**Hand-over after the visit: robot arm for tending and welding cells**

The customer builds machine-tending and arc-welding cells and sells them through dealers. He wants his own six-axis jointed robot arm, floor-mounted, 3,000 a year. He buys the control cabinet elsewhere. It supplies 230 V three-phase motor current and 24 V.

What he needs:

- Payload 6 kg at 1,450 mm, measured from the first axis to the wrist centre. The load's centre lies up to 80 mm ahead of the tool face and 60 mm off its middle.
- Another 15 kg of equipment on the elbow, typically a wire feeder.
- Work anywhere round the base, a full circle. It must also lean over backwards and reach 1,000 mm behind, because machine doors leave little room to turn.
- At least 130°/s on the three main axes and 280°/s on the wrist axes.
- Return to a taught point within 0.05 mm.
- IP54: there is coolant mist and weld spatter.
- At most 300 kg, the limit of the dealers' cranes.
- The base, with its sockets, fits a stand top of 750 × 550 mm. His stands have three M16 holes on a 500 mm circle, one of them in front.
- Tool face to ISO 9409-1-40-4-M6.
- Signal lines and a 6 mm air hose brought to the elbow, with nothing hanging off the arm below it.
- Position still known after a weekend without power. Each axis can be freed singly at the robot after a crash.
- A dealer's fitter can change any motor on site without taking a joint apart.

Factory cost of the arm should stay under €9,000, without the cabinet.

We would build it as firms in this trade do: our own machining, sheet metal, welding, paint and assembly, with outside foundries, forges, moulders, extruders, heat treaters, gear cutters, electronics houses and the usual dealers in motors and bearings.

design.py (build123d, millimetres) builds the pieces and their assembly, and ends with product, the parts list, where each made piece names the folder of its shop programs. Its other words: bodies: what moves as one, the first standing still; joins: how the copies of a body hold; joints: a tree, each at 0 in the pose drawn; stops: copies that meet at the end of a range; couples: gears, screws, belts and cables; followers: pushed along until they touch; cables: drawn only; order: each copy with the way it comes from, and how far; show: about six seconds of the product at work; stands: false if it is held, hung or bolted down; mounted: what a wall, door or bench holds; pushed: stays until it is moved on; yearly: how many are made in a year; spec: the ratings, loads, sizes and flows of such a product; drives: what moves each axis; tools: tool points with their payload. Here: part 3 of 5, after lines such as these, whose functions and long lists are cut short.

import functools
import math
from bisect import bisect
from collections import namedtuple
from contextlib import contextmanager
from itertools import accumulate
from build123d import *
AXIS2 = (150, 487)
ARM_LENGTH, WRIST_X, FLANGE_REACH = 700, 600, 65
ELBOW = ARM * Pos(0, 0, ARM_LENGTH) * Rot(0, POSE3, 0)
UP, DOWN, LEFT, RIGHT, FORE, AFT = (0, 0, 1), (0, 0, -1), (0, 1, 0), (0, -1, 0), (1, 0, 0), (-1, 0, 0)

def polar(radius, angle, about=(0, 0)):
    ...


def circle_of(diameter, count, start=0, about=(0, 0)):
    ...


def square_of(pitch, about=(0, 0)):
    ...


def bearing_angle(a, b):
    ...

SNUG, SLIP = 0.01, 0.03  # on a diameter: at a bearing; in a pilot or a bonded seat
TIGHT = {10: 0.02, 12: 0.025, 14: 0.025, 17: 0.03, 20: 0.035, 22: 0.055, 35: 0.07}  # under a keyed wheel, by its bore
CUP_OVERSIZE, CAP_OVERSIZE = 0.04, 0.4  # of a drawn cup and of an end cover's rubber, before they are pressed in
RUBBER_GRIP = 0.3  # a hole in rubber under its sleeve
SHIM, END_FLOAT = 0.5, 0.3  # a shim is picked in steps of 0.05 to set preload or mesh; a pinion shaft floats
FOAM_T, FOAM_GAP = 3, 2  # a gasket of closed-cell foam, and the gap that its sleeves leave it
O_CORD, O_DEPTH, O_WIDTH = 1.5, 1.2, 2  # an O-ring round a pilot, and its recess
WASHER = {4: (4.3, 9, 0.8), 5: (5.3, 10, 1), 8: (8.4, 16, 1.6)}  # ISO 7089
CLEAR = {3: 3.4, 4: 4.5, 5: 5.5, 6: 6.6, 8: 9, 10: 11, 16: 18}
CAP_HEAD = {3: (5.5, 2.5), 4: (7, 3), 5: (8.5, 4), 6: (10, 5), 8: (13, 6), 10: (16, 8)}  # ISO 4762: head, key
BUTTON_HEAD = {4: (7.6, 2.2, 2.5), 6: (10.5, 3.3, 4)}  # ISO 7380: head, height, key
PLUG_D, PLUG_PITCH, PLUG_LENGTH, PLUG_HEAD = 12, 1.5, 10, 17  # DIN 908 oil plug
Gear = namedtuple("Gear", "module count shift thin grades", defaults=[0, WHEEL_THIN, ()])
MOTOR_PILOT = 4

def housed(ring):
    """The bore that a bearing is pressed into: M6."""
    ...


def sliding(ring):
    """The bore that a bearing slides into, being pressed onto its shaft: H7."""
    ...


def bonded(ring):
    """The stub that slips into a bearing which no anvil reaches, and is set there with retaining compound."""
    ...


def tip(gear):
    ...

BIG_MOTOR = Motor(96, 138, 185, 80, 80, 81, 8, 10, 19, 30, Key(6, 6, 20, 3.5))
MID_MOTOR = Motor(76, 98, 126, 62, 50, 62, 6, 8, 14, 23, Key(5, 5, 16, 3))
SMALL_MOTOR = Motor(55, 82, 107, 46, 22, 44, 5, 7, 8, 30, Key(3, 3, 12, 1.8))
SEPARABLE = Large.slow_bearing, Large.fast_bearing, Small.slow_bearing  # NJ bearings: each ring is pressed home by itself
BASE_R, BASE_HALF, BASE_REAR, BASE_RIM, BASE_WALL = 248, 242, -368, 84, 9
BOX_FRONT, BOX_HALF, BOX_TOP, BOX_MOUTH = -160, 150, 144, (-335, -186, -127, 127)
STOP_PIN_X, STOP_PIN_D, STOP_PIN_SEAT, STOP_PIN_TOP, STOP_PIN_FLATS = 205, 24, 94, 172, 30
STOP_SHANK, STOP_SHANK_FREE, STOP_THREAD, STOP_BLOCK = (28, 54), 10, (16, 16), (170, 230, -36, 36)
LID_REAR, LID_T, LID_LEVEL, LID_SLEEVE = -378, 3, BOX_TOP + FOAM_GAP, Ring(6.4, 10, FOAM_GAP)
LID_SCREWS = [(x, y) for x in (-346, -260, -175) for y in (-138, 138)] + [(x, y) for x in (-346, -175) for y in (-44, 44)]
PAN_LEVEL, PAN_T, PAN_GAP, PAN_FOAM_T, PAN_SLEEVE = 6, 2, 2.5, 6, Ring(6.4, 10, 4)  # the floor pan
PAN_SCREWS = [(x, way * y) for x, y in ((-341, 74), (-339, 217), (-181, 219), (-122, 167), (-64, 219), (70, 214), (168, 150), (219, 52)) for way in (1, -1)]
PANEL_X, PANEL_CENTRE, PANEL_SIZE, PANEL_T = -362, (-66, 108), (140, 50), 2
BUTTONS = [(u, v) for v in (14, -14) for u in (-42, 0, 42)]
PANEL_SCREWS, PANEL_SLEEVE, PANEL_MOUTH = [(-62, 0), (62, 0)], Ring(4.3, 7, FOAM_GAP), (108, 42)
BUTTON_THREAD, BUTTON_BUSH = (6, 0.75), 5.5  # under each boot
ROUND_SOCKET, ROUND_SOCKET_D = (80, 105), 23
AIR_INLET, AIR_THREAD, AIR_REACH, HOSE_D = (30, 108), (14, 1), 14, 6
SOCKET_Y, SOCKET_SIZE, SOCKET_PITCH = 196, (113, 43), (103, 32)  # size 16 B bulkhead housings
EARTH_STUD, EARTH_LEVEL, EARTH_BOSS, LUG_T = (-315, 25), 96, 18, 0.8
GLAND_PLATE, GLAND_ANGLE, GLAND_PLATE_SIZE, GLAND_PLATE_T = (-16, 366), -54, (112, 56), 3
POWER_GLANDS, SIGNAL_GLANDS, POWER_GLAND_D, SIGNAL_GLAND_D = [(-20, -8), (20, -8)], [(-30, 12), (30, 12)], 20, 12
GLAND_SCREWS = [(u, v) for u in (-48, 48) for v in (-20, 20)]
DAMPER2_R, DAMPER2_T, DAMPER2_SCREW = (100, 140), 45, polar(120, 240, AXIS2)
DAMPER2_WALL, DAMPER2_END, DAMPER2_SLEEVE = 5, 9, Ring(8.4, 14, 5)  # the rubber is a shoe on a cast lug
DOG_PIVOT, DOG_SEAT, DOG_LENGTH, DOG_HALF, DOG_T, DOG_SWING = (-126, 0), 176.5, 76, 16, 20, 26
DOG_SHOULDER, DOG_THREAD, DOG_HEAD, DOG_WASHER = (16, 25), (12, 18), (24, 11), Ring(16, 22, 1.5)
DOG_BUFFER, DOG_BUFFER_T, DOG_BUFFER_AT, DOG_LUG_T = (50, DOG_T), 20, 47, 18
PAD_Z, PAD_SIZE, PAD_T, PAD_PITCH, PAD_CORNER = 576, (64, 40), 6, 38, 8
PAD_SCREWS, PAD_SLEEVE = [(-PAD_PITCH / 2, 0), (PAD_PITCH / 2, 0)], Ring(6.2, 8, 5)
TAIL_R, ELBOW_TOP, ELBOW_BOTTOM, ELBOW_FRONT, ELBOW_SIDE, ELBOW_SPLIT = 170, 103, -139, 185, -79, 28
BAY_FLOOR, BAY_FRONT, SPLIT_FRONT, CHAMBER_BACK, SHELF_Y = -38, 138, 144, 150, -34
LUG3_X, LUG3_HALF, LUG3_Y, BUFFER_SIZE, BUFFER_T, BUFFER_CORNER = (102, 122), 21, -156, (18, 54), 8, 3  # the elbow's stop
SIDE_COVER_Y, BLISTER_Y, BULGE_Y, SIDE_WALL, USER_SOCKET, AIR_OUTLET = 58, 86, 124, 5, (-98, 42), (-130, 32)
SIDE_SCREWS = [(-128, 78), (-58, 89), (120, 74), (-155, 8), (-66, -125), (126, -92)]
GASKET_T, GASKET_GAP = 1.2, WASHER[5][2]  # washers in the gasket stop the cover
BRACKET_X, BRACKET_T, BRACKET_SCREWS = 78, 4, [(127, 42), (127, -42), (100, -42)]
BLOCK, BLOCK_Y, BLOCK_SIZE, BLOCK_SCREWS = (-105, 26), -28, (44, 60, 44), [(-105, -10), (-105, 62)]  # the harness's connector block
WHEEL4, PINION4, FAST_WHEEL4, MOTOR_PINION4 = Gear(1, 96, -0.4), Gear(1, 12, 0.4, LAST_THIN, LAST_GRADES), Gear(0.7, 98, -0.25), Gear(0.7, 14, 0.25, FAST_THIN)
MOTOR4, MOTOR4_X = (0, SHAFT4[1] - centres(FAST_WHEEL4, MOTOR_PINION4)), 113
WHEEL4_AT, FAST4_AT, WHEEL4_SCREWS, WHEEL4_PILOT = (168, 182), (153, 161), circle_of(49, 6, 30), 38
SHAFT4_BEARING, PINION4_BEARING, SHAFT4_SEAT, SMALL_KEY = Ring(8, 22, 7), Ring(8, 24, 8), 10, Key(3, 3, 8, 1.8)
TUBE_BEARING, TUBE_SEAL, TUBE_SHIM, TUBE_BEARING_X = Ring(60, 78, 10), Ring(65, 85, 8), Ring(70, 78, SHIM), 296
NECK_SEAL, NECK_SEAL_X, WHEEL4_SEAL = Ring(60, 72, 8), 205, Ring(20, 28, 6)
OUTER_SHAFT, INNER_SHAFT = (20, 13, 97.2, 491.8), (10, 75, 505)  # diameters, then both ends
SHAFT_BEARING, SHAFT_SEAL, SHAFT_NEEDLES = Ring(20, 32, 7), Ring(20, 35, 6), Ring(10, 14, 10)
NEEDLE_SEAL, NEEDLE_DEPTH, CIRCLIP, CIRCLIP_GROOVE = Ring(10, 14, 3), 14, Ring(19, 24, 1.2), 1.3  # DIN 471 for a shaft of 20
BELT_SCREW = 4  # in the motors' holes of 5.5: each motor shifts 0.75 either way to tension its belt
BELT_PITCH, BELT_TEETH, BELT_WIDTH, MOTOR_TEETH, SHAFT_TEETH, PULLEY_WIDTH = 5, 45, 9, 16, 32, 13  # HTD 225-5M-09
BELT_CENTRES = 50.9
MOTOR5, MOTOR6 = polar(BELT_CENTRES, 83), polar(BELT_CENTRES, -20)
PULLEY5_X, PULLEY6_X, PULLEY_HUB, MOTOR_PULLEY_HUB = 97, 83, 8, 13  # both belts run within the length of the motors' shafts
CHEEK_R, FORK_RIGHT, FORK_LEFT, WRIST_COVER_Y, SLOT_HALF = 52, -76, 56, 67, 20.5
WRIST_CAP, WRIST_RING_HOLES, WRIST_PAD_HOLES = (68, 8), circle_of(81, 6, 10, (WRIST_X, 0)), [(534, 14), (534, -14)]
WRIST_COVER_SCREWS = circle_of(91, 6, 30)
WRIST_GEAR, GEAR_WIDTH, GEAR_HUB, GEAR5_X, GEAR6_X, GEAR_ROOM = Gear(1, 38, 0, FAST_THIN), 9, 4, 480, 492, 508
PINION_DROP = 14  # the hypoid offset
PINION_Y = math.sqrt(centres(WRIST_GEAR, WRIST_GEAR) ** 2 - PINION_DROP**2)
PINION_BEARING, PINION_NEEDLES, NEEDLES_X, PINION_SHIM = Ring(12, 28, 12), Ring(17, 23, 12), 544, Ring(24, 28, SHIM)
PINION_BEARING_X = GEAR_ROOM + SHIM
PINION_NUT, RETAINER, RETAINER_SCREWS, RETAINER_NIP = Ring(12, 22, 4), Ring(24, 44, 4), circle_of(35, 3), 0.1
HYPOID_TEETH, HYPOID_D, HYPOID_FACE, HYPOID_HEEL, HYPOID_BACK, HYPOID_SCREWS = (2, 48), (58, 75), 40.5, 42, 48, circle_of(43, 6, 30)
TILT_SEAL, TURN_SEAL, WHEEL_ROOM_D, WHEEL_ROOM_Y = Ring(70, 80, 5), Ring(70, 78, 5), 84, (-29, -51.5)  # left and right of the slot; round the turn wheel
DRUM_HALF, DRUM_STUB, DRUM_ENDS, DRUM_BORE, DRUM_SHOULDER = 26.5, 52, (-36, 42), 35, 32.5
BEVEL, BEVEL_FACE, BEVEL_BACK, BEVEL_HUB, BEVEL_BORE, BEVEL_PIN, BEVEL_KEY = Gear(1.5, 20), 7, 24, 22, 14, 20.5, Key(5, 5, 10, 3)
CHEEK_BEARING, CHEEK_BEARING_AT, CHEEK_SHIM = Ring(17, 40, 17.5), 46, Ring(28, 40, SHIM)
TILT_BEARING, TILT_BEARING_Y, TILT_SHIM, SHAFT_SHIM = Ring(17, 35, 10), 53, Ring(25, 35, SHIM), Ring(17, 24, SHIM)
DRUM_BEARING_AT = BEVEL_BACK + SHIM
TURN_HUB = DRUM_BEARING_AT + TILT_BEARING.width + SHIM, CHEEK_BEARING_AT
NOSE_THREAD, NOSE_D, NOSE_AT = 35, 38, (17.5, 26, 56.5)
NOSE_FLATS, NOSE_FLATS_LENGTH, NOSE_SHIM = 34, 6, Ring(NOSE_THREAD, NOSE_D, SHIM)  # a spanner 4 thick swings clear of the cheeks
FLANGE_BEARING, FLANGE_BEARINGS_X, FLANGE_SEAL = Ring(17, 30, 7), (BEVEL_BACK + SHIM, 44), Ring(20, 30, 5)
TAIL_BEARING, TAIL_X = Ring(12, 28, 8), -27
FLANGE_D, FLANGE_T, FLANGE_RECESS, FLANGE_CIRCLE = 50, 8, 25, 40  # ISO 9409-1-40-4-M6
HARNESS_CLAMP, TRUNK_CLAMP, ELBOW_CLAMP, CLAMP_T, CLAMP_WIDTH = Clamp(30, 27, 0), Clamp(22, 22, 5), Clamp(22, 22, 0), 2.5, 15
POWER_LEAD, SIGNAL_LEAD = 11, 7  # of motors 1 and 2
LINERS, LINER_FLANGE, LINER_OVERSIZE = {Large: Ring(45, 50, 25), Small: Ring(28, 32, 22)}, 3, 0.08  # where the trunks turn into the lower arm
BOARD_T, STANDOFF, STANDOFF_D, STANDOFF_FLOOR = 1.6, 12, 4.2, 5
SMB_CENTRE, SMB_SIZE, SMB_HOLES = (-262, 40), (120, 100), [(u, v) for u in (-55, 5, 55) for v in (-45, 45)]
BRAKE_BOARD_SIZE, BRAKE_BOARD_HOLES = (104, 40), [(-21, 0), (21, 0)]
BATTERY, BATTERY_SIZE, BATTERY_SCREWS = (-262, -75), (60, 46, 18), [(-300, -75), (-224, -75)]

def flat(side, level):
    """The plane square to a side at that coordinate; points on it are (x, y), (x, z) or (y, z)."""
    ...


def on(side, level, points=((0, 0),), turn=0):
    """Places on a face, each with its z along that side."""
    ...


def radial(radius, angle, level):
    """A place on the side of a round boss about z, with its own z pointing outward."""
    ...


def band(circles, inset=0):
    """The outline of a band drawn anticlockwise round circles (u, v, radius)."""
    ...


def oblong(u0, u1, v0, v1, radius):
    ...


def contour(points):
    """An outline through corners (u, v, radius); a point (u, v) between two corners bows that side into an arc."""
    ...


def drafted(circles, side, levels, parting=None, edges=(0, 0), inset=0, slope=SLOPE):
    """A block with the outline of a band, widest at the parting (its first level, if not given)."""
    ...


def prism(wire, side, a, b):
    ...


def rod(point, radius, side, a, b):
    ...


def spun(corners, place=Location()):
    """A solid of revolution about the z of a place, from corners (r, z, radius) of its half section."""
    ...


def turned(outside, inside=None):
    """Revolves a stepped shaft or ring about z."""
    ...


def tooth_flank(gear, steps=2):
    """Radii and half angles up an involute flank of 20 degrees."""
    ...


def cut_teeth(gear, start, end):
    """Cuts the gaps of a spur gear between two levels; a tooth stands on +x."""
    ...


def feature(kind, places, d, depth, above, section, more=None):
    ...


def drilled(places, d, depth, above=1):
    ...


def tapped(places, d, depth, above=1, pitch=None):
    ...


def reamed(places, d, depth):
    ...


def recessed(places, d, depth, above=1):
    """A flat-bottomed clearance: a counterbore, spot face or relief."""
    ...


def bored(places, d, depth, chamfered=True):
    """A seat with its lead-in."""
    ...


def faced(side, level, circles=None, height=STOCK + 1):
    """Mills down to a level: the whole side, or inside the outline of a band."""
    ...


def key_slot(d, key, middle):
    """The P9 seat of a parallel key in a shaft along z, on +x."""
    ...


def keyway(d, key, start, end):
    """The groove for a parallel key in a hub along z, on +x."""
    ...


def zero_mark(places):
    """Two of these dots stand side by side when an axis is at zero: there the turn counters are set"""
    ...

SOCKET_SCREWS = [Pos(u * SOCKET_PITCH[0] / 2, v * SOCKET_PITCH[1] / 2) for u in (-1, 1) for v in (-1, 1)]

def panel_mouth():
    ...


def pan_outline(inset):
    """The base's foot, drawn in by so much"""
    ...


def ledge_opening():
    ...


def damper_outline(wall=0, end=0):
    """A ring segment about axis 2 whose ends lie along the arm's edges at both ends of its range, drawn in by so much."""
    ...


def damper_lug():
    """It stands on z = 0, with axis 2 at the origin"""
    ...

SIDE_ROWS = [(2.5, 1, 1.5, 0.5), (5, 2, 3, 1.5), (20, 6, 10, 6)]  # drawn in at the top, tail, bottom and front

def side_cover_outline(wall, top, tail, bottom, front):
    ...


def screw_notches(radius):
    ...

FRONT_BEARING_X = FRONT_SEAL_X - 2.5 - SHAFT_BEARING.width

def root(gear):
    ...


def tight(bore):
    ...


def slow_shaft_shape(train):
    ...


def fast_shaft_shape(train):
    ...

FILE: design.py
def shaft4_shape():
    ring, seat, teeth = SHAFT4_BEARING, SHAFT4_BEARING.bore + SNUG / 2, WHEEL4_AT[0] - 2
    return [(seat, CHAMBER_BACK - ring.width, CHAMBER_BACK), (tight(SHAFT4_SEAT), CHAMBER_BACK, teeth), (tip(PINION4), teeth, ELBOW_FRONT - 1), (SHAFT4_SEAT, ELBOW_FRONT - 1, ELBOW_FRONT), (bonded(PINION4_BEARING), ELBOW_FRONT, ELBOW_FRONT + PINION4_BEARING.width)], None


def widest(shape):
    return max(shape[0])[1:]


def wheel_seat(shape):
    """The step of a pinion shaft that takes its wheel."""
    return next(step for step in shape[0] if step[0] in map(tight, TIGHT))


def pinion_shaft(shape, gear, key):
    d, start, end = wheel_seat(shape)
    with BuildPart() as shaft:
        turned(*shape)
        key_slot(d, key, (start + end) / 2)
        cut_teeth(gear, *widest(shape))
    return shaft.part


@functools.cache
def make_slow_shaft(train):
    return pinion_shaft(slow_shaft_shape(train), train.slow_pinion, train.slow_key)


@functools.cache
def make_fast_shaft(train):
    return pinion_shaft(fast_shaft_shape(train), train.fast_pinion, train.fast_key)


def make_roll_shaft():
    return pinion_shaft(shaft4_shape(), PINION4, SMALL_KEY)


def wheel_shape(gear, bore, start, end, hub=0, hub_end=None):
    return [(tip(gear), start, end)] + [(hub, end, hub_end)] * bool(hub), [(bore, start, hub_end or end)]


def slow_wheel_shape(train):
    return wheel_shape(train.slow_wheel, train.slow_seat, *train.slow_at, *train.slow_hub)


def fast_wheel_shape(train):
    return wheel_shape(train.fast_wheel, train.fast_seat, *train.fast_at, train.fast_seat + 12, train.back - 1)


def fast_wheel4_shape():
    return wheel_shape(FAST_WHEEL4, SHAFT4_SEAT, 0, FAST4_AT[1] - FAST4_AT[0], 16, WHEEL4_AT[0] - 2 - FAST4_AT[0])


def wrist_gear_shape():
    return wheel_shape(WRIST_GEAR, INNER_SHAFT[0] - TIGHT[INNER_SHAFT[0]], 0, GEAR_WIDTH, 18, GEAR_WIDTH + GEAR_HUB)


def sleeve_gear_shape():
    return wheel_shape(WRIST_GEAR, OUTER_SHAFT[0] - 2 * SNUG, 0, GEAR_WIDTH, 28, OUTER_SHAFT[3] - GEAR5_X)


def keyed_wheel(shape, gear, key, lightening=0):
    (bore, start, end), (low, high) = shape[1][0], widest(shape)
    with BuildPart() as wheel:
        turned(*shape)
        keyway(bore, key, start, end)
        if lightening:
            drilled(on(DOWN, low, circle_of((root(gear) + bore) / 2 + 4, 6, 30)), lightening, high - low + 1)
        cut_teeth(gear, low, high)
    return wheel.part


@functools.cache
def make_slow_wheel(train):
    return keyed_wheel(slow_wheel_shape(train), train.slow_wheel, train.slow_key)


@functools.cache
def make_fast_wheel(train):
    return keyed_wheel(fast_wheel_shape(train), train.fast_wheel, train.fast_key, train.lightening)


def make_roll_fast_wheel():
    return keyed_wheel(fast_wheel4_shape(), FAST_WHEEL4, SMALL_KEY, 12)


@functools.cache
def make_wrist_gear():
    return keyed_wheel(wrist_gear_shape(), WRIST_GEAR, SMALL_KEY)


def make_sleeve_gear():
    return keyed_wheel(sleeve_gear_shape(), WRIST_GEAR, SMALL_KEY)


def motor_pinion_shape(gear, motor, far, width, sleeve):
    """Keyed to a motor's shaft and set with retaining compound: z = 0 is the motor's flange, the teeth end at far in front of it."""
    mouth, floor, neck = -MOTOR_PILOT - 1, -motor.reach - 1, -motor.reach - 3.5
    return [(tip(gear), -far, width - far), (math.floor(root(gear)), width - far, neck), (sleeve, neck, mouth)], [(0, -far, floor), (motor.shaft + SLIP, floor, mouth)]


def train_pinion_shape(train):
    """A bearing close behind the teeth takes their force into the case, and keeps the pinion on its key should the bond let go."""
    ring, start = train.motor_bearing, train.motor_bearing_at - train.motor_level
    (teeth, neck, sleeve), inside = motor_pinion_shape(train.motor_pinion, train.motor, train.motor_level - train.fast_at[0] + 1, train.fast_at[1] - train.fast_at[0] + 2, train.sleeve)
    return [teeth, (*neck[:2], start), (ring.bore + SNUG, start, start + ring.width), (sleeve[0], start + ring.width, sleeve[2])], inside


def roll_pinion_shape():
    """Its stub runs in a bearing in the neck, which leaves the motor's shaft 20 N/mm2 of bending at peak torque."""
    outside, inside = motor_pinion_shape(MOTOR_PINION4, SMALL_MOTOR, FAST4_AT[1] + 1 - MOTOR4_X, FAST4_AT[1] - FAST4_AT[0] + 1, 14)
    end = MOTOR4_X - ELBOW_FRONT - SHAFT4_BEARING.width
    return [(bonded(SHAFT4_BEARING), end, outside[0][1]), *outside], [(0, end, inside[0][2]), inside[1]]


def toothed(shape, gear):
    return next(step[1:] for step in shape[0] if step[0] == tip(gear))


def motor_pinion(shape, gear, motor):
    with BuildPart() as pinion:
        turned(*shape)
        sleeve, _, mouth = shape[0][-1]
        run_out = motor.key.width - 1 - motor.reach
        drilled(on(FORE, sleeve / 2, [(0, run_out)]), motor.key.width, (sleeve - motor.shaft) / 2 + 1)  # the keyway ends in it, and it vents the bore
        keyway(motor.shaft, motor.key, run_out, mouth)
        cut_teeth(gear, *toothed(shape, gear))
    return pinion.part


@functools.cache
def make_motor_pinion(train):
    return motor_pinion(train_pinion_shape(train), train.motor_pinion, train.motor)


def make_roll_pinion():
    return motor_pinion(roll_pinion_shape(), MOTOR_PINION4, SMALL_MOTOR)


def roll_wheel_shape():
    (low, high), seat, end = WHEEL4_AT, WHEEL4_AT[0] + SHAFT_BEARING.width, ELBOW_FRONT + 4
    outside = [(tip(WHEEL4), low, high), (TUBE_BEARING.bore + 5, high, ELBOW_FRONT), (WHEEL4_PILOT - SLIP, ELBOW_FRONT, end)]
    return outside, [(housed(SHAFT_BEARING), low, seat), (WHEEL4_SEAL.outside, seat, seat + 1 + WHEEL4_SEAL.width), (WHEEL4_SEAL.outside - 3, seat + 1 + WHEEL4_SEAL.width, end)]


def make_roll_wheel():
    with BuildPart() as wheel:
        turned(*roll_wheel_shape())
        drilled(on(DOWN, WHEEL4_AT[0], WHEEL4_SCREWS), CLEAR[5], ELBOW_FRONT - WHEEL4_AT[0] + 1)
        cut_teeth(WHEEL4, *WHEEL4_AT)
    return wheel.part


OUTER_KEYS, INNER_KEYS = (PULLEY5_X + 14, GEAR5_X + 6), (PULLEY6_X + 4, GEAR6_X + 6)
CIRCLIP_GROOVES = WHEEL4_AT[0] - CIRCLIP_GROOVE, FRONT_BEARING_X + SHAFT_BEARING.width


def make_outer_shaft():
    d, bore, start, end = OUTER_SHAFT
    with BuildPart() as shaft:
        turned([(d, start, end)], [(bore, start, end)])
        reamed(on(DOWN, start) + on(UP, end), SHAFT_NEEDLES.outside, NEEDLE_DEPTH)
        add([Pos(0, 0, z) * make_sleeve(CIRCLIP.bore, d + 2, CIRCLIP_GROOVE) for z in CIRCLIP_GROOVES], mode=Mode.SUBTRACT)
        for middle in OUTER_KEYS:
            key_slot(d, SMALL_KEY, middle)
    return shaft.part


def make_inner_shaft():
    d, start, end = INNER_SHAFT
    with BuildPart() as shaft:
        turned([(d, start, end)])
        for middle in INNER_KEYS:
            key_slot(d, SMALL_KEY, middle)
    return shaft.part


# ================================================================ wrist
NOSE_SEAT, NOSE_THREAD_DEPTH = NOSE_AT[1] - SHIM, 11


def tilt_drum_shape():
    right, left = DRUM_ENDS
    outside = [(DRUM_STUB, right, -DRUM_HALF), (TILT_SEAL.bore, -DRUM_HALF, DRUM_HALF), (DRUM_STUB, DRUM_HALF, left)]
    return outside, [(sliding(TILT_BEARING), right, -DRUM_BEARING_AT), (DRUM_SHOULDER, -DRUM_BEARING_AT, -SLOT_HALF), (DRUM_BORE, -SLOT_HALF, left)]


def make_tilt_drum():
    """z is axis 5, x axis 6."""
    with BuildPart() as drum:
        turned(*tilt_drum_shape())
        tapped(on(UP, DRUM_ENDS[1], HYPOID_SCREWS), 4, 10)
        mouth = TAIL_X + TAIL_BEARING.width + 1
        recessed(on(FORE, NOSE_SEAT), NOSE_D, 0, 11)  # the nose's pilot
        recessed(on(FORE, NOSE_SEAT), NOSE_THREAD - 1, NOSE_SEAT - mouth)
        feature("thread", on(FORE, NOSE_SEAT), NOSE_THREAD, NOSE_THREAD_DEPTH, 1, [(NOSE_THREAD / 2, 1), (NOSE_THREAD / 2, -NOSE_THREAD_DEPTH), (0, -NOSE_THREAD_DEPTH)], 1)
        bored(on(FORE, mouth), housed(TAIL_BEARING), mouth - TAIL_X)
        recessed(on(FORE, TAIL_X), TAIL_BEARING.outside - 6, 1)
        zero_mark([radial(TILT_SEAL.bore / 2, -90, 4 - SLOT_HALF)])
    return drum.part


def bevel_shaft_shape():
    return [(tight(BEVEL_BORE), 13, BEVEL_BACK), (TILT_BEARING.bore + SNUG, BEVEL_BACK, CHEEK_BEARING_AT + CHEEK_BEARING.width)], None


def make_bevel_shaft():
    with BuildPart() as shaft:
        turned(*bevel_shaft_shape())
        key_slot(TILT_BEARING.bore, BEVEL_KEY, sum(TURN_HUB) / 2)
        cross_hole(BEVEL_BORE)
    return shaft.part


def cross_hole(d):
    reamed(on(FORE, d / 2, [(0, BEVEL_PIN)]), 3, d + 1)


def nose_shape():
    (start, shoulder, end), (rear, front), ring = NOSE_AT, FLANGE_BEARINGS_X, FLANGE_BEARING
    outside = [(NOSE_THREAD, start, shoulder - 2), (NOSE_THREAD - 1.6, shoulder - 2, shoulder), (NOSE_D - 2 * SNUG, shoulder, end)]
    return outside, [(housed(ring), start, rear + ring.width), (ring.outside - 4, rear + ring.width, front), (housed(ring), front, end)]


def make_wrist_nose():
    with BuildPart() as nose:
        turned(*nose_shape())
        for side in (FORE, AFT):
            faced(side, side[0] * NOSE_FLATS / 2, oblong(-25, 25, NOSE_AT[2] - NOSE_FLATS_LENGTH, NOSE_AT[2] + 20, 6), 3)
        drilled(on(FORE, NOSE_THREAD / 2, [(0, BEVEL_PIN)]), 3.5, NOSE_THREAD + 1)  # lets the mitre gear's pin through
    return nose.part


def tool_flange_shape():
    shoulder, disc = FLANGE_BEARINGS_X[1] + FLANGE_BEARING.width, FLANGE_REACH - FLANGE_T
    outside = [(bonded(TAIL_BEARING), TAIL_X, 11), (tight(BEVEL_BORE), 11, BEVEL_BACK), (FLANGE_BEARING.bore + SNUG, BEVEL_BACK, shoulder), (FLANGE_SEAL.bore, shoulder, disc), (FLANGE_D - 0.02, disc, FLANGE_REACH)]
    return outside, [(0, TAIL_X, FLANGE_REACH - 4), (FLANGE_RECESS, FLANGE_REACH - 4, FLANGE_REACH)]


def make_tool_flange():
    with BuildPart() as flange:  # ISO 9409-1-40-4-M6
        turned(*tool_flange_shape())
        tapped(on(UP, FLANGE_REACH, circle_of(FLANGE_CIRCLE, 4, 45)), 6, FLANGE_T + 2)
        reamed(on(UP, FLANGE_REACH, circle_of(FLANGE_CIRCLE, 1, 90)), 6, FLANGE_T + 1)
        cross_hole(BEVEL_BORE)
        zero_mark([radial(FLANGE_D / 2, 180, FLANGE_REACH - FLANGE_T / 2)])
    return flange.part


def wrist_cover_shape():
    start, seat, ring = FORK_LEFT - 6, TILT_BEARING_Y + TILT_BEARING.width + SHIM, FORK_LEFT + 5
    outside = [(TILT_SEAL.outside - 0.08, start, FORK_LEFT), (2 * CHEEK_R - 1, FORK_LEFT, ring), (WRIST_CAP[0], ring, WRIST_COVER_Y)]
    return outside, [(TILT_SEAL.bore, start, TILT_BEARING_Y), (housed(TILT_BEARING), TILT_BEARING_Y, seat), (TILT_BEARING.outside - 6, seat, seat + 1), (0, seat + 1, WRIST_COVER_Y)]


def make_wrist_cover():
    with BuildPart() as cover:
        turned(*wrist_cover_shape())
        drilled(on(UP, FORK_LEFT + 5, WRIST_COVER_SCREWS), CLEAR[4], 6)
    return cover.part


def stop_pin_shape():
    (d, length), (thread, reach) = STOP_SHANK, STOP_THREAD
    foot = [(thread, -length - reach, -length - 4), (thread - 3, -length - 4, -length), (d - SLIP, -length, 0)]
    return [*foot, (d + 6, 0, 8), (STOP_PIN_D, 8, STOP_PIN_TOP - STOP_PIN_SEAT)], None


def make_stop_pin():
    with BuildPart() as pin:
        turned(*stop_pin_shape())
        for side in (FORE, AFT):
            faced(side, side[0] * STOP_PIN_FLATS / 2, oblong(-30, 30, -9, 17, 6), 3)
    return pin.part


# ================================================================ plates and dampers
def plate(outline, thickness, holes, standoffs=()):
    """A flat piece on z = 0; holes are (points, diameter). Clinch standoffs take drilled holes."""
    with BuildPart() as piece:
        with BuildSketch():
            add(outline)
            for points, d in holes:
                with Locations(*points):
                    Circle(d / 2, mode=Mode.SUBTRACT)
        extrude(amount=thickness)
        if standoffs:
            drilled(on(UP, thickness, standoffs), STANDOFF_D, thickness + 1)
    return piece.part


def about(centre, points):
    return [(centre[0] + u, centre[1] + v) for u, v in points]


LID_STANDOFFS = about(SMB_CENTRE, SMB_HOLES) + BATTERY_SCREWS


def make_base_lid():
    outline = Face(band(oblong(LID_REAR, BOX_FRONT, -BOX_HALF, BOX_HALF, 6)))
    return plate(outline, LID_T, [(LID_SCREWS, CLEAR[6])], LID_STANDOFFS)


def gasket(outline, thickness, screws, sleeve):
    """Closed-cell foam. A sleeve at each screw lets it be squeezed by a third and no more"""
    return plate(outline, thickness, [(screws, sleeve.outside + 0.4)])


def make_lid_gasket():
    outline = Face(band(oblong(BASE_REAR + 6, BOX_FRONT - 1, 1 - BOX_HALF, BOX_HALF - 1, 8)), [band(oblong(*BOX_MOUTH, 14))])
    return gasket(outline, FOAM_T, LID_SCREWS, LID_SLEEVE)


def make_floor_pan():
    return plate(pan_outline(BASE_WALL + PAN_GAP), PAN_T, [(PAN_SCREWS, CLEAR[6])])


def make_pan_gasket():
    return gasket(pan_outline(BASE_WALL + PAN_GAP) - ledge_opening(), PAN_FOAM_T, PAN_SCREWS, PAN_SLEEVE)


def make_button_panel():
    with BuildSketch() as outline:
        SlotOverall(*PANEL_SIZE)
    return plate(outline.sketch, PANEL_T, [(BUTTONS, BUTTON_THREAD[0] + 0.3), (PANEL_SCREWS, CLEAR[4])], BRAKE_BOARD_HOLES)


def make_panel_gasket():
    with BuildSketch() as outline:
        SlotOverall(*PANEL_SIZE)
        add(Face(panel_mouth()), mode=Mode.SUBTRACT)
    return gasket(outline.sketch, FOAM_T, PANEL_SCREWS, PANEL_SLEEVE)


GLANDS = (POWER_GLANDS, POWER_GLAND_D), (SIGNAL_GLANDS, SIGNAL_GLAND_D)


def make_gland_plate():
    with BuildSketch() as outline:
        RectangleRounded(*GLAND_PLATE_SIZE, 6)
    with BuildPart() as gland_plate:
        add(plate(outline.sketch, GLAND_PLATE_T, [(GLAND_SCREWS, CLEAR[4])]))
        for points, d in GLANDS:
            tapped(on(UP, GLAND_PLATE_T, points), d, GLAND_PLATE_T + 3, pitch=1.5)
    return gland_plate.part


BRACKET_FEET, BRACKET_BEND, BRACKET_END = [(32, 52), (-52, -32)], 4, 135


def bracket_web():
    """The upright part of the motor bracket as (y, z), open toward the coaxial shafts."""
    start = SHELF_Y + BRACKET_T + BRACKET_BEND
    return contour([(start, 16, 0), (16, 16, 5), (16, -16, 5), (start, -16, 0), (start, BRACKET_FEET[1][0], 0), (77, BRACKET_FEET[1][0], 6), (77, 14, 5), (36, 22, 5), (36, 79, 6), (start, 81, 0)][::-1])


def bracket_holes():
    return [([MOTOR5, MOTOR6], SMALL_MOTOR.pilot + 2), (square_of(SMALL_MOTOR.pitch, MOTOR5) + square_of(SMALL_MOTOR.pitch, MOTOR6), BELT_SCREW)]

def make_motor_bracket():
    outer, centre = BRACKET_BEND + BRACKET_T, (BRACKET_X + BRACKET_BEND + BRACKET_T, SHELF_Y + BRACKET_BEND + BRACKET_T)
    with BuildPart() as bracket:
        add(flat(FORE, BRACKET_X) * plate(Face(bracket_web()), BRACKET_T, bracket_holes()[:1]))
        for low, high in BRACKET_FEET:
            with BuildSketch(Plane.XY.offset(low)):
                with Locations(centre):
                    Circle(outer)
                    Circle(BRACKET_BEND, mode=Mode.SUBTRACT)
                    Rectangle(outer, outer, align=Align.MAX, mode=Mode.INTERSECT)
                with Locations((centre[0], SHELF_Y)):
                    Rectangle(BRACKET_END - centre[0], BRACKET_T, align=Align.MIN)
            extrude(amount=high - low)
        add([rod(p, CLEAR[6] / 2, LEFT, SHELF_Y, SHELF_Y + BRACKET_T) for p in BRACKET_SCREWS], mode=Mode.SUBTRACT)
        tapped(on(AFT, BRACKET_X, bracket_holes()[1][0]), BELT_SCREW, BRACKET_T + 2)
    return bracket.part


def make_shoulder_damper():
    with BuildPart() as damper:
        add(plate(Face(damper_outline()), DAMPER2_T, [(about((-AXIS2[0], -AXIS2[1]), [DAMPER2_SCREW]), DAMPER2_SLEEVE.outside - RUBBER_GRIP)]))
        add(damper_lug(), mode=Mode.SUBTRACT)
    return damper.part


@functools.cache
def make_elbow_buffer():
    with BuildSketch() as outline:
        RectangleRounded(*BUFFER_SIZE, BUFFER_CORNER)
    return plate(outline.sketch, BUFFER_T, [])


@functools.cache
def make_stop_buffer():
    with BuildSketch() as outline:
        RectangleRounded(*DOG_BUFFER, BUFFER_CORNER)
    return plate(outline.sketch, DOG_BUFFER_T, [])


def make_arm_pad():
    with BuildSketch() as outline:
        RectangleRounded(*PAD_SIZE, PAD_CORNER)
    return plate(outline.sketch, PAD_T, [(PAD_SCREWS, PAD_SLEEVE.outside - RUBBER_GRIP)])


def make_cover_gasket():
    rim, lugs = SIDE_ROWS[0], [Face(band(notch)) for notch in screw_notches(6.5 + SIDE_WALL)]
    with BuildSketch() as outline:
        add(Face(side_cover_outline(0.5, *rim)))
        add(Face(side_cover_outline(SIDE_WALL + 0.5, *rim)) - lugs, mode=Mode.SUBTRACT)
    return plate(outline.sketch, GASKET_T, [(SIDE_SCREWS, WASHER[5][1] + 0.5)])


def make_stop_dog():
    with BuildPart() as dog:
        add(plate(Face(band([(0, 0, DOG_HALF), (DOG_LENGTH, 0, DOG_HALF)])), DOG_T, []))
        drilled(on(UP, DOG_T), DOG_SHOULDER[0] + 0.25, DOG_T + 1)
    return dog.part


@functools.cache
def make_pinion_retainer():
    with BuildSketch() as outline:
        Circle(RETAINER.outside / 2)
    return plate(outline.sketch, RETAINER.width, [([(0, 0)], RETAINER.bore), (RETAINER_SCREWS, CLEAR[4])])


def make_measurement_board():
    with BuildSketch() as outline:
        Rectangle(*SMB_SIZE)
    return plate(outline.sketch, BOARD_T, [(SMB_HOLES, 3.2)])


def make_brake_board():
    with BuildSketch() as outline:
        Rectangle(*BRAKE_BOARD_SIZE)
    return plate(outline.sketch, BOARD_T, [(BRAKE_BOARD_HOLES, 3.2)])


# ================================================================ bought parts
def hexagon_socket(key, top, depth):
    with BuildSketch(Plane.XY.offset(top), mode=Mode.PRIVATE) as socket:
        RegularPolygon(key / 2, 6, major_radius=False)
    extrude(socket.sketch, -depth, mode=Mode.SUBTRACT)


def shank(d, length):
    return [(0, -length), (d / 2 - 0.1 * d, -length), (d / 2, 0.1 * d - length), (d / 2, 0)]


@functools.cache
def make_cap_screw(d, length):
    head, key = CAP_HEAD[d]
    with BuildPart() as screw:
        add(spun([*shank(d, length), (head / 2, 0), (head / 2, 0.9 * d), (head / 2 - 0.1 * d, d), (0, d)]))
        hexagon_socket(key, d, 0.55 * d)
    return screw.part


@functools.cache
def make_button_screw(d, length):
    head, height, key = BUTTON_HEAD[d]
    with BuildPart() as screw:
        add(spun([*shank(d, length), (head / 2, 0), (head / 2, 0.15 * height), (0.41 * head, 0.62 * height), (0.65 * key, height), (0, height)]))
        hexagon_socket(key, height, 0.6 * height)
    return screw.part


@functools.cache
def make_set_screw(d, length):
    with BuildPart() as screw:
        add(spun([*shank(d, length), (0, 0)]))
        hexagon_socket(d / 2, 0, length / 2)
    return screw.part


def make_shoulder_screw():
    """The face of its shoulder is z = 0."""
    (d, length), (head, height) = DOG_SHOULDER, DOG_HEAD
    with BuildPart() as screw:
        add(spun([*shank(*DOG_THREAD), ((d - SLIP) / 2, 0), ((d - SLIP) / 2, length), (head / 2, length), (head / 2, length + height, 0.8), (0, length + height)]))
        hexagon_socket(8, length + height, 6)
    return screw.part


@functools.cache
def make_oil_plug():
    with BuildPart() as plug:
        add(spun([*shank(PLUG_D, PLUG_LENGTH), (PLUG_HEAD / 2, 0), (PLUG_HEAD / 2, 3, 1), (0, 3)]))
        hexagon_socket(6, 3, 6)
    return plug.part


@functools.cache
def make_dowel(d, length):
    with BuildPart() as dowel:
        turned([(d, 0, length)])
    return dowel.part


@functools.cache
def make_key(key):
    """Lies along x, its back on z = 0."""
    with BuildPart() as piece:
        with BuildSketch():
            SlotOverall(key.length, key.width)
        extrude(amount=key.height)
    return piece.part


@functools.cache
def make_sleeve(bore, outside, width):
    with BuildPart() as sleeve:
        with BuildSketch():
            Circle(outside / 2)
            Circle(bore / 2, mode=Mode.SUBTRACT)
        extrude(amount=width)
    return sleeve.part


def make_shim(ring):
    return make_sleeve(ring.bore + 0.1, ring.outside - 0.2, ring.width)


def make_circlip():
    with BuildPart() as clip:
        add(make_sleeve(*CIRCLIP))
        Box(CIRCLIP.outside, 3, 2 * CIRCLIP_GROOVE, align=(Align.MIN, Align.CENTER, Align.CENTER), mode=Mode.SUBTRACT)
    return clip.part


@functools.cache
def make_o_ring(bore):
    with BuildPart() as ring:
        Torus((bore + O_CORD) / 2, O_CORD / 2)
    return ring.part


@functools.cache
def make_standoff():
    """Its closed end, flush with the sheet's far face, is z = 0."""
    with BuildPart() as standoff:
        add(spun([(0, 0), (STANDOFF_D / 2, 0), (STANDOFF_D / 2, STANDOFF), (1.5, STANDOFF), (1.5, STANDOFF_FLOOR), (0, STANDOFF_FLOOR)]))
    return standoff.part


def make_earth_lug():
    """Its barrel lies along +x."""
    with BuildPart() as lug:
        add(prism(band([(0, 0, 5.5), (9, 0, 2.4)]), UP, 0, LUG_T))
        add(rod((0, 3), 2.6, FORE, 8, 17))
        add(rod((0, 0), 3.25, UP, 0, LUG_T), mode=Mode.SUBTRACT)
    return lug.part


def clamp_loop(clamp):
    return -clamp.reach, clamp.bore / 2 + CLAMP_T


@functools.cache
def make_cable_clamp(clamp):
    """Its foot lies on z = 0 with the screw at the origin; the loop is about x."""
    half = CLAMP_WIDTH / 2
    with BuildPart() as piece:
        add(rod(clamp_loop(clamp), clamp.bore / 2 + CLAMP_T, FORE, -half, half))
        add(prism(band(oblong(-half, half, -clamp.reach - 1, 8, 1)), UP, 0, CLAMP_T))
        if clamp.nut:
            add(rod((0, 0), 5.5, UP, CLAMP_T, CLAMP_T + clamp.nut))
        add([rod(clamp_loop(clamp), clamp.bore / 2, FORE, -half, half), rod((0, 0), (6 if clamp.nut else CLEAR[6]) / 2, UP, 0, CLAMP_T + clamp.nut)], mode=Mode.SUBTRACT)
    return piece.part


def make_liner(ring):
    """The seat of its flange is z = 0."""
    inner, outer, end = ring.bore / 2, (ring.outside + LINER_OVERSIZE) / 2, LINER_FLANGE - ring.width
    rim = ring.outside / 2 + LINER_FLANGE
    with BuildPart() as liner:
        add(spun([(inner, end, 0.6), (outer - 0.7, end), (outer, end + 2), (outer, 0), (rim, 0), (rim, LINER_FLANGE), (inner, LINER_FLANGE, 4)]))
    return liner.part


@functools.cache
def make_lock_nut():
    """Its bearing face is z = 0."""
    bore, outside, width = PINION_NUT
    with BuildPart() as nut:
        add(spun([(bore / 2, 0), (8.5, 0), (outside / 2, 1.4), (outside / 2, width), (bore / 2, width)]))
        with PolarLocations(outside / 2, 4):
            Box(4, 3, 3 * width, mode=Mode.SUBTRACT)
    return nut.part


def race(ring):
    return ring.bore + 0.32 * (ring.outside - ring.bore)


def make_inner_ring(ring):
    return make_sleeve(ring.bore, race(ring), ring.width)


@functools.cache
def make_outer_ring(ring):
    """With its rolling elements and cage, which lie a little below its faces."""
    inner, middle, outer, width = race(ring) / 2 + 0.03, (ring.outside - 0.28 * (ring.outside - ring.bore)) / 2, ring.outside / 2, ring.width
    with BuildPart() as piece:
        add(spun([(inner, 0.5), (middle, 0.5), (middle, 0), (outer - 0.3, 0), (outer, 0.3), (outer, width - 0.3), (outer - 0.3, width), (middle, width), (middle, width - 0.5), (inner, width - 0.5)]))
    return piece.part


def raceway(train):
    """The radii of a taper roller bearing's cup, at its back and at its mouth."""
    mouth = train.main.outside / 2 - 2
    return mouth - 0.22 * train.cup, mouth


@functools.cache
def make_cup(train):
    """Its back is z = 0."""
    (back, mouth), outer = raceway(train), train.main.outside / 2
    with BuildPart() as cup:
        add(spun([(back, 0), (outer - 0.5, 0), (outer, 0.5), (outer, train.cup), (mouth, train.cup)]))
    return cup.part


@functools.cache
def make_cone(train):
    """With its rollers and cage, which lie a little below its faces."""
    (back, mouth), bore, width = raceway(train), train.main.bore / 2, train.main.width
    rollers = [(back + 2 * (mouth - back) / train.cup - 0.03, 2), (mouth - 0.03, train.cup), (mouth - 0.03, width - 2.5)]
    with BuildPart() as cone:
        add(spun([(bore, 0), (bore + 4, 0), (bore + 4, 2), *rollers, (bore + 7, width - 2.5), (bore + 7, width), (bore, width)]))
    return cone.part


def make_needle_bush(ring):
    return make_sleeve(ring.bore + 0.04, ring.outside + CUP_OVERSIZE, ring.width)


@functools.cache
def make_lip_seal(ring):
    inner, outer, width = ring.bore / 2, ring.outside / 2, ring.width
    t = min(1, (outer - inner) / 5)
    with BuildPart() as seal:
        add(spun([(inner + t, 0), (outer, 0), (outer, width), (outer - 1.5 * t, width), (outer - 1.5 * t, 1.5 * t), (inner + 2 * t, 1.5 * t), (inner + 2 * t, width - t), (inner, width - t), (inner, width - 2 * t)]))
    return seal.part


@functools.cache
def make_end_cap(d, width, boss=0):
    """Its outer face is z = 0."""
    rim = (d + CAP_OVERSIZE) / 2
    with BuildPart() as cap:
        add(spun([(0, 0), (rim, 0, 1), (rim, -width), (d / 2 - 3, -width), (d / 2 - 3, -2.5), (0, -2.5)]))
        if boss:
            add(spun([(0, 0), (boss / 2, 0), (boss / 2 - 1, 1.5), (0, 1.5)]))
    return cap.part


def motor_rooms(motor):
    """Where the rotor, the brake and the resolver lie in a motor: (diameter, from, to) each"""
    brake = round(0.72 * motor.body)
    return (0.5 * motor.side, motor.flange + 8, brake - 6), (0.76 * motor.side, brake, motor.body - 4), (0.66 * motor.cap, motor.body + 4, motor.length - 8)


def plug_mouths(motor):
    """Where a motor's leads leave it, each place with its z along the lead: resolver, then power and brake."""
    if motor is BIG_MOTOR:
        return [Pos(motor.side / 2 + 24, 0, z) * Rot(135, 0, 0) * Pos(0, 0, 24) for z in (motor.length - 14, motor.body - 16)]
    if motor is MID_MOTOR:
        return [Pos(motor.side / 2 + 6, y, motor.length - 26) * Rot(180, 0, 0) for y in (9, -9)]
    return [Pos(x, 0, motor.length + 8) for x in (10, -10)]


@functools.cache
def make_motor_stator(motor):
    """The flange face is z = 0 and the shaft points to -z."""
    groove = 2 * motor.screw + 3
    with BuildPart() as case:
        with BuildSketch():
            RectangleRounded(motor.side, motor.side, motor.screw / 2 + 1)
        extrude(amount=motor.body)
        with BuildSketch(Plane.XY.offset(motor.flange)):
            with Locations(*square_of(motor.pitch + groove / 2)):
                RectangleRounded(1.5 * groove, 1.5 * groove, groove / 2)
        extrude(amount=motor.body, mode=Mode.SUBTRACT)
        add(spun([(0, -MOTOR_PILOT), (motor.pilot / 2 - 0.02, -MOTOR_PILOT), (motor.pilot / 2 - 0.02, 1), (motor.cap / 2, motor.body - 1), (motor.cap / 2, motor.length, 3), (0, motor.length)]))
        if motor is BIG_MOTOR:  # the brake's end shield, and the terminal boxes on the far side
            add(spun([(0, motor.body), (motor.side / 2 - 3, motor.body), (motor.side / 2 - 3, motor.body + 14, 2), (0, motor.body + 14)]))
            add([prism(band(oblong(-16, 16, low, high, 3)), LEFT, 30, out) for low, high, out in ((motor.body + 16, motor.length, 56), (motor.body - 34, motor.body - 2, 62))])
        for mouth in plug_mouths(motor):
            radius, length = (11, 36) if motor is BIG_MOTOR else (6, 20) if motor is MID_MOTOR else (7, 10)
            x, y, z = (mouth * Pos(0, 0, radius + 1 - length)).position
            add(spun([(0, 0), (radius, 0, 1), (radius, -length, radius / 2), (0, -length)], mouth))
            if motor is not SMALL_MOTOR:
                y *= motor is MID_MOTOR
                add([prism(band(oblong(y - radius - 2, y + radius + 2, z - radius - 1, z + radius + 1, 3)), FORE, motor.cap / 2 - 6, x - radius - 1), rod((y, z), radius - 1, FORE, x - radius - 2, x)])
        add([rod(p, CLEAR[motor.screw] / 2, UP, 0, motor.flange) for p in square_of(motor.pitch)], mode=Mode.SUBTRACT)
        add([rod((0, 0), motor.shaft / 2 + 0.03, UP, -MOTOR_PILOT - 1, motor.length - 6), *[rod((0, 0), d / 2, UP, a, b) for d, a, b in motor_rooms(motor)]], mode=Mode.SUBTRACT)
    return case.part


@functools.cache
def make_motor_rotor(motor):
    (d, start, end), key = motor_rooms(motor)[0], motor.key
    with BuildPart() as rotor:
        turned([(motor.shaft, -motor.reach, start + 0.1), (d - 1.2, start + 0.1, end - 0.1), (motor.shaft, end - 0.1, motor.length - 8)])
        add(make_key(key).moved(Plane((motor.shaft / 2 - key.sunk, 0, 3 + key.length / 2 - motor.reach), UP, FORE).location))
    return rotor.part


def make_motor_brake(motor):
    d, start, end = motor_rooms(motor)[1]
    return make_sleeve(motor.shaft + 0.6, d, end - start)


def make_resolver(motor):
    d, start, end = motor_rooms(motor)[2]
    return make_sleeve(motor.shaft + 0.6, d, end - start)


def pulley_radius(teeth):
    return teeth * BELT_PITCH / math.pi / 2 - 0.57


def pulley_hub(teeth, bore):
    return (bore + 12, PULLEY_HUB) if teeth == SHAFT_TEETH else (20, MOTOR_PULLEY_HUB)


@functools.cache
def make_pulley(teeth, bore):
    """The motors' pulleys have no flanges, so that they slide into their belts."""
    radius, (hub, length) = pulley_radius(teeth), pulley_hub(teeth, bore)
    with BuildPart() as pulley:
        turned([(2 * radius, 0, PULLEY_WIDTH), (hub, PULLEY_WIDTH, PULLEY_WIDTH + length)], [(bore, 0, PULLEY_WIDTH + length)])
        add([rod(p, 1.55, UP, 0, PULLEY_WIDTH) for p in circle_of(2 * radius - 1.2, teeth)], mode=Mode.SUBTRACT)
        if teeth == SHAFT_TEETH:
            add([Pos(0, 0, z) * make_sleeve(hub + 2, 2 * radius + 5, 1) for z in (0, PULLEY_WIDTH - 1)])
        keyway(bore, SMALL_KEY, 0, PULLEY_WIDTH + length)
        add(rod((0, PULLEY_WIDTH + length - 4), 2, LEFT, 0, hub), mode=Mode.SUBTRACT)
    return pulley.part


@functools.cache
def make_belt():
    """Round the shaft's pulley at the origin and the motor's on +x; its teeth are left out"""
    wheels = [(0, 0, pulley_radius(SHAFT_TEETH)), (BELT_CENTRES, 0, pulley_radius(MOTOR_TEETH))]
    with BuildPart() as belt:
        extrude(Face(band(wheels, -1.7), [band(wheels)]), BELT_WIDTH, dir=UP)
    return belt.part


def hypoid_ring(inner):
    """The half section of a hypoid wheel from its web outward; its teeth lie toward -z."""
    small, large = (d / 2 for d in HYPOID_D)
    return [(inner, HYPOID_BACK), (large, HYPOID_BACK), (large, HYPOID_HEEL), (small, HYPOID_FACE), (small - 1, DRUM_ENDS[1]), (inner, DRUM_ENDS[1])]


def make_tilt_wheel():
    pilot, end = (DRUM_BORE - SLIP) / 2, TILT_BEARING_Y + TILT_BEARING.width
    with BuildPart() as wheel:
        add(spun(hypoid_ring(0)))
        turned([(2 * pilot, DRUM_ENDS[1] - 4, HYPOID_BACK - 1), (TILT_BEARING.bore + 3, HYPOID_BACK - 1, TILT_BEARING_Y), (TILT_BEARING.bore + SNUG, TILT_BEARING_Y, end)])
        add([rod(p, CLEAR[4] / 2, UP, DRUM_ENDS[1], HYPOID_BACK) for p in HYPOID_SCREWS], mode=Mode.SUBTRACT)
    return wheel.part


def make_turn_wheel():
    """Its back is dished round the boss of the cheek's bearing."""
    (start, end), bore, hub = TURN_HUB, TILT_BEARING.bore + SNUG - TIGHT[TILT_BEARING.bore], SHAFT_SHIM.outside
    with BuildPart() as wheel:
        add(spun([*hypoid_ring(CHEEK_BEARING.outside / 2 + 7), (22, start + 2), (hub / 2, start + 2), (hub / 2, end - 1.5), (CHEEK_BEARING.outside / 2 + 5, end - 1.5)]))
        turned([(hub, start, end)], [(bore, start, end)])
        keyway(TILT_BEARING.bore, BEVEL_KEY, start, end)
    return wheel.part


PINION_STARTS = GEAR5_X, GEAR6_X - GEAR_HUB  # the turn pinion's spur gear has its hub to the rear


def make_hypoid_pinion(start):
    """z is x of the forearm. It is threaded from its spur gear up to its bearing. Its head is the pitch cone: 13.2 at the heel, and
    16.2 over the teeth."""
    shoulder, journal, head = start + GEAR_WIDTH + GEAR_HUB, PINION_BEARING_X + PINION_BEARING.width, NEEDLES_X + PINION_NEEDLES.width + 3
    toe, heel = [(face - PINION_Y - 0.05, WRIST_X - math.sqrt((d / 2) ** 2 - PINION_DROP**2)) for d, face in zip(HYPOID_D, (HYPOID_FACE, HYPOID_HEEL))]
    with BuildPart() as pinion:
        turned([(INNER_SHAFT[0], start, shoulder), (PINION_NUT.bore, shoulder, PINION_BEARING_X), (PINION_BEARING.bore + SNUG, PINION_BEARING_X, journal), (PINION_NEEDLES.bore, journal, head)])
        add(spun([(0, head), (heel[0], head), heel, toe, (0, toe[1])]))
        key_slot(INNER_SHAFT[0], SMALL_KEY, start + 6)
    return pinion.part


@functools.cache
def make_bevel_gear():
    """A mitre gear with its apex at the origin and its hub toward +z."""
    module, lean = BEVEL.module, math.sqrt(0.5)
    cone = module * BEVEL.count / 2 / lean
    toe = 1 - BEVEL_FACE / cone
    point = lambda along, out: (lean * (along + out), lean * (along - out))
    flank = tooth_flank(Gear(module, BEVEL.count / lean), 3)
    pitch = 180 * lean / BEVEL.count
    side = [polar(r, pitch - a - 0.1) for r, a in flank + [(flank[-1][0] + 1, flank[-1][1] - 1)]]
    gap = [(u - cone, v) for u, v in side] + [(u - cone, -v) for u, v in side[::-1]]
    sections = [Wire.make_polygon([Vector(point(cone, u)[0], v, point(cone, u)[1]) * size for u, v in gap]) for size in (toe - 0.15, 1.08)]
    with BuildPart() as gear:
        front, heel = point(cone * toe, -2 * module * toe), point(cone, -2.2 * module)
        add(spun([(BEVEL_BORE / 2, front[1]), front, point(cone * toe, module * toe), point(cone, module), heel, (BEVEL_HUB / 2, heel[1]), (BEVEL_HUB / 2, BEVEL_BACK), (BEVEL_BORE / 2, BEVEL_BACK)]))
        add([Solid.make_loft(sections, True).rotate(Axis.Z, 360 * (k + 0.5) / BEVEL.count) for k in range(BEVEL.count)], mode=Mode.SUBTRACT)
        add(rod((0, BEVEL_PIN), 1.5, FORE, -BEVEL_HUB, BEVEL_HUB), mode=Mode.SUBTRACT)
    return gear.part


def make_bulkhead_socket(lid):
    """A size 16 B housing with its insert and locking lever; the customer's has a hinged lid."""
    (length, width), body, top = SOCKET_SIZE, 94, 16 if lid else 26
    with BuildPart() as socket:
        add(drafted(oblong(-length / 2, length / 2, -width / 2, width / 2, 4), UP, (0, 4), slope=0))
        add(drafted(oblong(-body / 2, body / 2, 1 - width / 2, width / 2 - 1, 4), UP, (4, top), slope=0))
        add(drafted(oblong(-38, 38, -14, 14, 6), UP, (-12, 0), slope=0))
        if lid:
            add(drafted(oblong(-body / 2 - 0.8, body / 2 + 0.8, -width / 2 - 1, width / 2 + 1, 5), UP, (top, top + 7), edges=(0, 3), slope=0))
        else:
            add(drafted(oblong(-42, 42, -17, 17, 3), UP, (16, 26), slope=0), mode=Mode.SUBTRACT)
            add([rod((x, y), 1.2, UP, 16, 24) for x in range(-27, 28, 6) for y in (-11, -4, 4, 11)])
        add([rod((x, 10), 3.5, LEFT, -width / 2 - 4, width / 2 + 4) for x in (-30, 30)])
        add([prism(band([(-30, 10, 5), (30, 10, 5)]), LEFT, y, y + 1.5) for y in (-width / 2 - 3, width / 2 + 1.5)])
        add([rod(tuple(p.position)[:2], CLEAR[4] / 2, UP, 0, 4) for p in SOCKET_SCREWS], mode=Mode.SUBTRACT)
    return socket.part


@functools.cache
def make_round_socket():
    with BuildPart() as socket:
        turned([(20, -12, 0), (ROUND_SOCKET_D, 0, 18)], [(0, -12, 8), (17, 8, 18)])
        with BuildSketch():
            RegularPolygon(12.5, 6, major_radius=False)
        extrude(amount=4)
    return socket.part


@functools.cache
def make_cable_gland():
    with BuildPart() as gland:
        add(spun([(0, -8), (6, -8), (6, 5.5), (8.3, 5.5), (8.3, 19, 1), (6, 22), (0, 22)]))
        with BuildSketch():
            RegularPolygon(7.5, 6, major_radius=False)
        extrude(amount=3.5)
        Cylinder(3.5, 60, mode=Mode.SUBTRACT)
    return gland.part


@functools.cache
def make_power_gland():
    with BuildPart() as gland:
        add(spun([(0, -8), (POWER_GLAND_D / 2, -8), (POWER_GLAND_D / 2, 6), (12, 6), (12, 21, 1), (9, 25), (0, 25)]))
        with BuildSketch():
            RegularPolygon(12, 6, major_radius=False)
        extrude(amount=4)
        Cylinder(POWER_LEAD / 2, 60, mode=Mode.SUBTRACT)
    return gland.part


@functools.cache
def make_air_fitting():
    """A hose is pushed into either end."""
    with BuildPart() as fitting:
        turned([(AIR_THREAD[0], -AIR_REACH, 4), (11, 4, 10)], [(HOSE_D, -AIR_REACH, -3), (HOSE_D - 2, -3, -1), (HOSE_D, -1, 10)])
        with BuildSketch():
            RegularPolygon(8.5, 6, major_radius=False)
            Circle(HOSE_D / 2, mode=Mode.SUBTRACT)
        extrude(amount=4)
    return fitting.part


def make_connector_block():
    width, length, height = BLOCK_SIZE
    ears = about((-BLOCK[0], -BLOCK[1]), BLOCK_SCREWS)
    with BuildPart() as block:
        add(prism(band([(*p, 7) for p in ears]), UP, 0, 4))
        add(prism(band(oblong(-width / 2, width / 2, -length / 2, length / 2, 3)), UP, 0, height))
        add([rod(p, CLEAR[4] / 2, UP, 0, 4) for p in ears], mode=Mode.SUBTRACT)
    return block.part


def make_battery():
    length, width, height = BATTERY_SIZE
    ears = about((-BATTERY[0], -BATTERY[1]), BATTERY_SCREWS)
    with BuildPart() as battery:
        add(prism(band([(*p, 6) for p in ears]), UP, 0, 2))
        add(drafted(oblong(-length / 2, length / 2, -width / 2, width / 2, 4), UP, (0, height), edges=(0, 4), slope=0))
        add([rod(p, CLEAR[3] / 2, UP, 0, 2) for p in ears], mode=Mode.SUBTRACT)
    return battery.part


@functools.cache
def make_push_button():
    """It stands on its board at z = 0, and its threaded bush goes through the panel."""
    body = STANDOFF - PANEL_T
    with BuildPart() as button:
        Box(8, 8, body, align=(Align.CENTER, Align.CENTER, Align.MIN))
        turned([(BUTTON_THREAD[0], body, body + BUTTON_BUSH), (3, body + BUTTON_BUSH, body + BUTTON_BUSH + 2)])
    return button.part


@functools.cache
def make_button_boot():
    """The nut in its foot draws it onto the panel at z = 0."""
    nut, bore = BUTTON_BUSH - PANEL_T + 0.2, BUTTON_THREAD[0] / 2
    with BuildPart() as boot:
        add(spun([(bore, 0), (4.5, 0), (4.5, nut, 0.5), (3.6, nut + 0.5), (3.2, nut + 3, 1.5), (0, nut + 3), (0, nut + 2), (2, nut + 2), (2.4, nut), (bore, nut)]))
    return boot.part


# ================================================================ where the pieces go, in the order of assembly
PLACES, BODIES, JOINS, STEPS = {}, {"base": []}, [], [[]]


def xyz(vector):
    return [round(v, 4) + 0 for v in vector]


def along(place, way=UP):
    """A direction of a place, in the product's frame."""
    return xyz((place * Pos(way)).position - place.position)


def note(name, body, places):
    """Lists copies of a piece on a body and gives their names."""
    known = PLACES.setdefault(name, [])
    copies = [f"{name}-{len(known) + k + 1}" for k in range(len(places))]
    known += places
    BODIES.setdefault(body, []).extend(copies)
    return copies


def step(copies, place, travel, way=UP, **words):
    STEPS[-1].append({"put": copies, **({"from": along(place, way), "travel": travel} if travel else {}), **words})


def put(name, body, places, travel=0, way=UP, pressed=None, **words):
    """Puts copies on, from a side of their place, pressed into or onto another copy if one is named."""
    places = places if isinstance(places, list) else [places]
    copies = note(name, body, places)
    step(copies, places[0], travel, way, **words)
    JOINS.extend([copy, pressed, "press"] for copy in copies if pressed)
    return copies[0]


@contextmanager
def bench(name, place, travel, way=UP, **words):
    """Builds a group aside, then puts it on."""
    STEPS.append([])
    yield
    steps = STEPS.pop()
    STEPS[-1].append({"group": name, "steps": steps})
    step([f"@{name}"], place, travel, way, **words)


def screws(d, length, body, places, head="Cap"):
    put(f"{head} screw M{d}x{length}", body, places, length + 1)


def ring_of_screws(d, length, body, level, points, clear):
    """Screws round the forearm: each comes in from the side, then goes home."""
    for y, z in points:
        put(f"Cap screw M{d}x{length}", body, ELBOW * on(FORE, level, [(y, z)])[0], path=[along(ELBOW, (length + clear, 0, 0)), along(ELBOW, (0, y, 2 * z))])


def dowels(d, length, body, places, into):
    """Half of each stands in the face that its place lies on."""
    put(f"Dowel {d}x{length}", body, [p * Pos(0, 0, -length / 2) for p in places], length, pressed=into)


def oil_plugs(body, places):
    put("Oil plug", body, places, PLUG_LENGTH + 1)


def size_of(ring):
    return "x".join(map(str, ring))


def shim(ring, body, place, travel):
    """Lays a shim under the place."""
    put(f"Shim {size_of(ring)}", body, place * Pos(0, 0, -ring.width), travel)


def washers(d, body, places, travel=5):
    put(f"Washer M{d}", body, places, travel)
    return [place * Pos(0, 0, WASHER[d][2]) for place in places]


def o_ring(bore, body, face):
    """Slips an O-ring onto the pilot under a face."""
    put(f"O-ring {bore}x{O_CORD}", body, face * Pos(0, 0, -O_DEPTH / 2), 10, DOWN)


def bearing(ring, place, still, turning, housing=None, shaft=None, travel=0):
    """Presses a bearing home, its lower face on the place. Gives its outer and inner ring."""
    rings = note(f"Outer ring {size_of(ring)}", still, [place]) + note(f"Inner ring {size_of(ring)}", turning, [place])
    step(rings, place, travel or ring.width + 2)
    JOINS.extend([copy, seat, "press"] for copy, seat in zip(rings, (housing, shaft)) if seat)
    return rings


def press(hub, *others):
    JOINS.extend([other, hub, "press"] for other in others)


def lip_seal(ring, body, place, housing=None, travel=0, way=UP):
    """Its back lies on the place, and its lip points along z, to the oil."""
    return put(f"Lip seal {size_of(ring)}", body, place, travel or ring.width + 2, way, housing)


def parallel_key(key, body, shaft_place, d, middle, shaft):
    place = shaft_place * Plane((d / 2 - key.sunk, 0, middle), UP, FORE).location
    put(f"Key {size_of(key[:3])}", body, place, key.height + 1, pressed=shaft)


def within(frame, places):
    return [frame * place for place in places]

def meshed(driver, driver_gear, place, gear):
    """Turns a place until the gaps of its gear take the driver's teeth."""
    to, back = (driver.inverse() * place).position, (place.inverse() * driver).position
    return place * Rot(0, 0, bearing_angle((0, 0), (back.X, back.Y)) + (180 + bearing_angle((0, 0), (to.X, to.Y)) * driver_gear.count) / gear.count)


JOINTS, COUPLES, MOTORS = [], [], {}
MOTOR_NAMES = {BIG_MOTOR: "Large", MID_MOTOR: "Medium", SMALL_MOTOR: "Small"}


def hinge(name, on_body, moves, place, **words):
    JOINTS.append({"name": name, "type": "hinge", "on": on_body, "moves": moves, "at": xyz(place.position), "axis": along(place), **words})


def geared(body, on_body, place, drive, ratio, between, **words):
    """A shaft on a hinge of its own that follows another joint."""
    hinge(body, on_body, body, place)
    COUPLES.append({"follows": body, "drive": drive, **({"ratio": round(ratio, 6)} if ratio else {}), "between": between, **words})


def servo(number, motor, body, place, rotor_place):
    """A bought motor with its brake and resolver, taken in one step."""
    size = MOTOR_NAMES[motor]
    _, brake, resolver = motor_rooms(motor)
    parts = note(f"{size} motor stator", body, [place]) + note(f"{size} motor rotor", f"rotor {number}", [rotor_place])
    parts += note(f"{size} motor brake", body, [place * Pos(0, 0, brake[1])]) + note(f"{size} motor resolver", body, [place * Pos(0, 0, resolver[1])])
    MOTORS[number] = parts, body, place, motor
    return parts


def motor_screws(motor, length, body, place):
    screws(motor.screw, length, body, [place * Pos(*p, motor.flange) for p in square_of(motor.pitch)])


def pinion_group(names, still, body, place, shape, key, ring):
    """Keys and presses a wheel onto its pinion shaft, then a ball bearing or a roller bearing's inner ring onto each end."""
    d, start, end = wheel_seat(shape)
    shaft = put(names[0], body, place)
    parallel_key(key, body, place, d, (start + end) / 2, shaft)
    wheel = put(names[1], body, place, shape[0][-1][2] - start + 1, pressed=shaft)
    for shoulder in within(place, on(UP, shape[0][-1][1]) + on(DOWN, shape[0][0][2])):
        if ring in SEPARABLE:
            put(f"Inner ring {size_of(ring)}", body, shoulder, ring.width + 2, pressed=shaft)
        else:
            bearing(ring, shoulder, still, body, shaft=shaft)
    return shaft, wheel
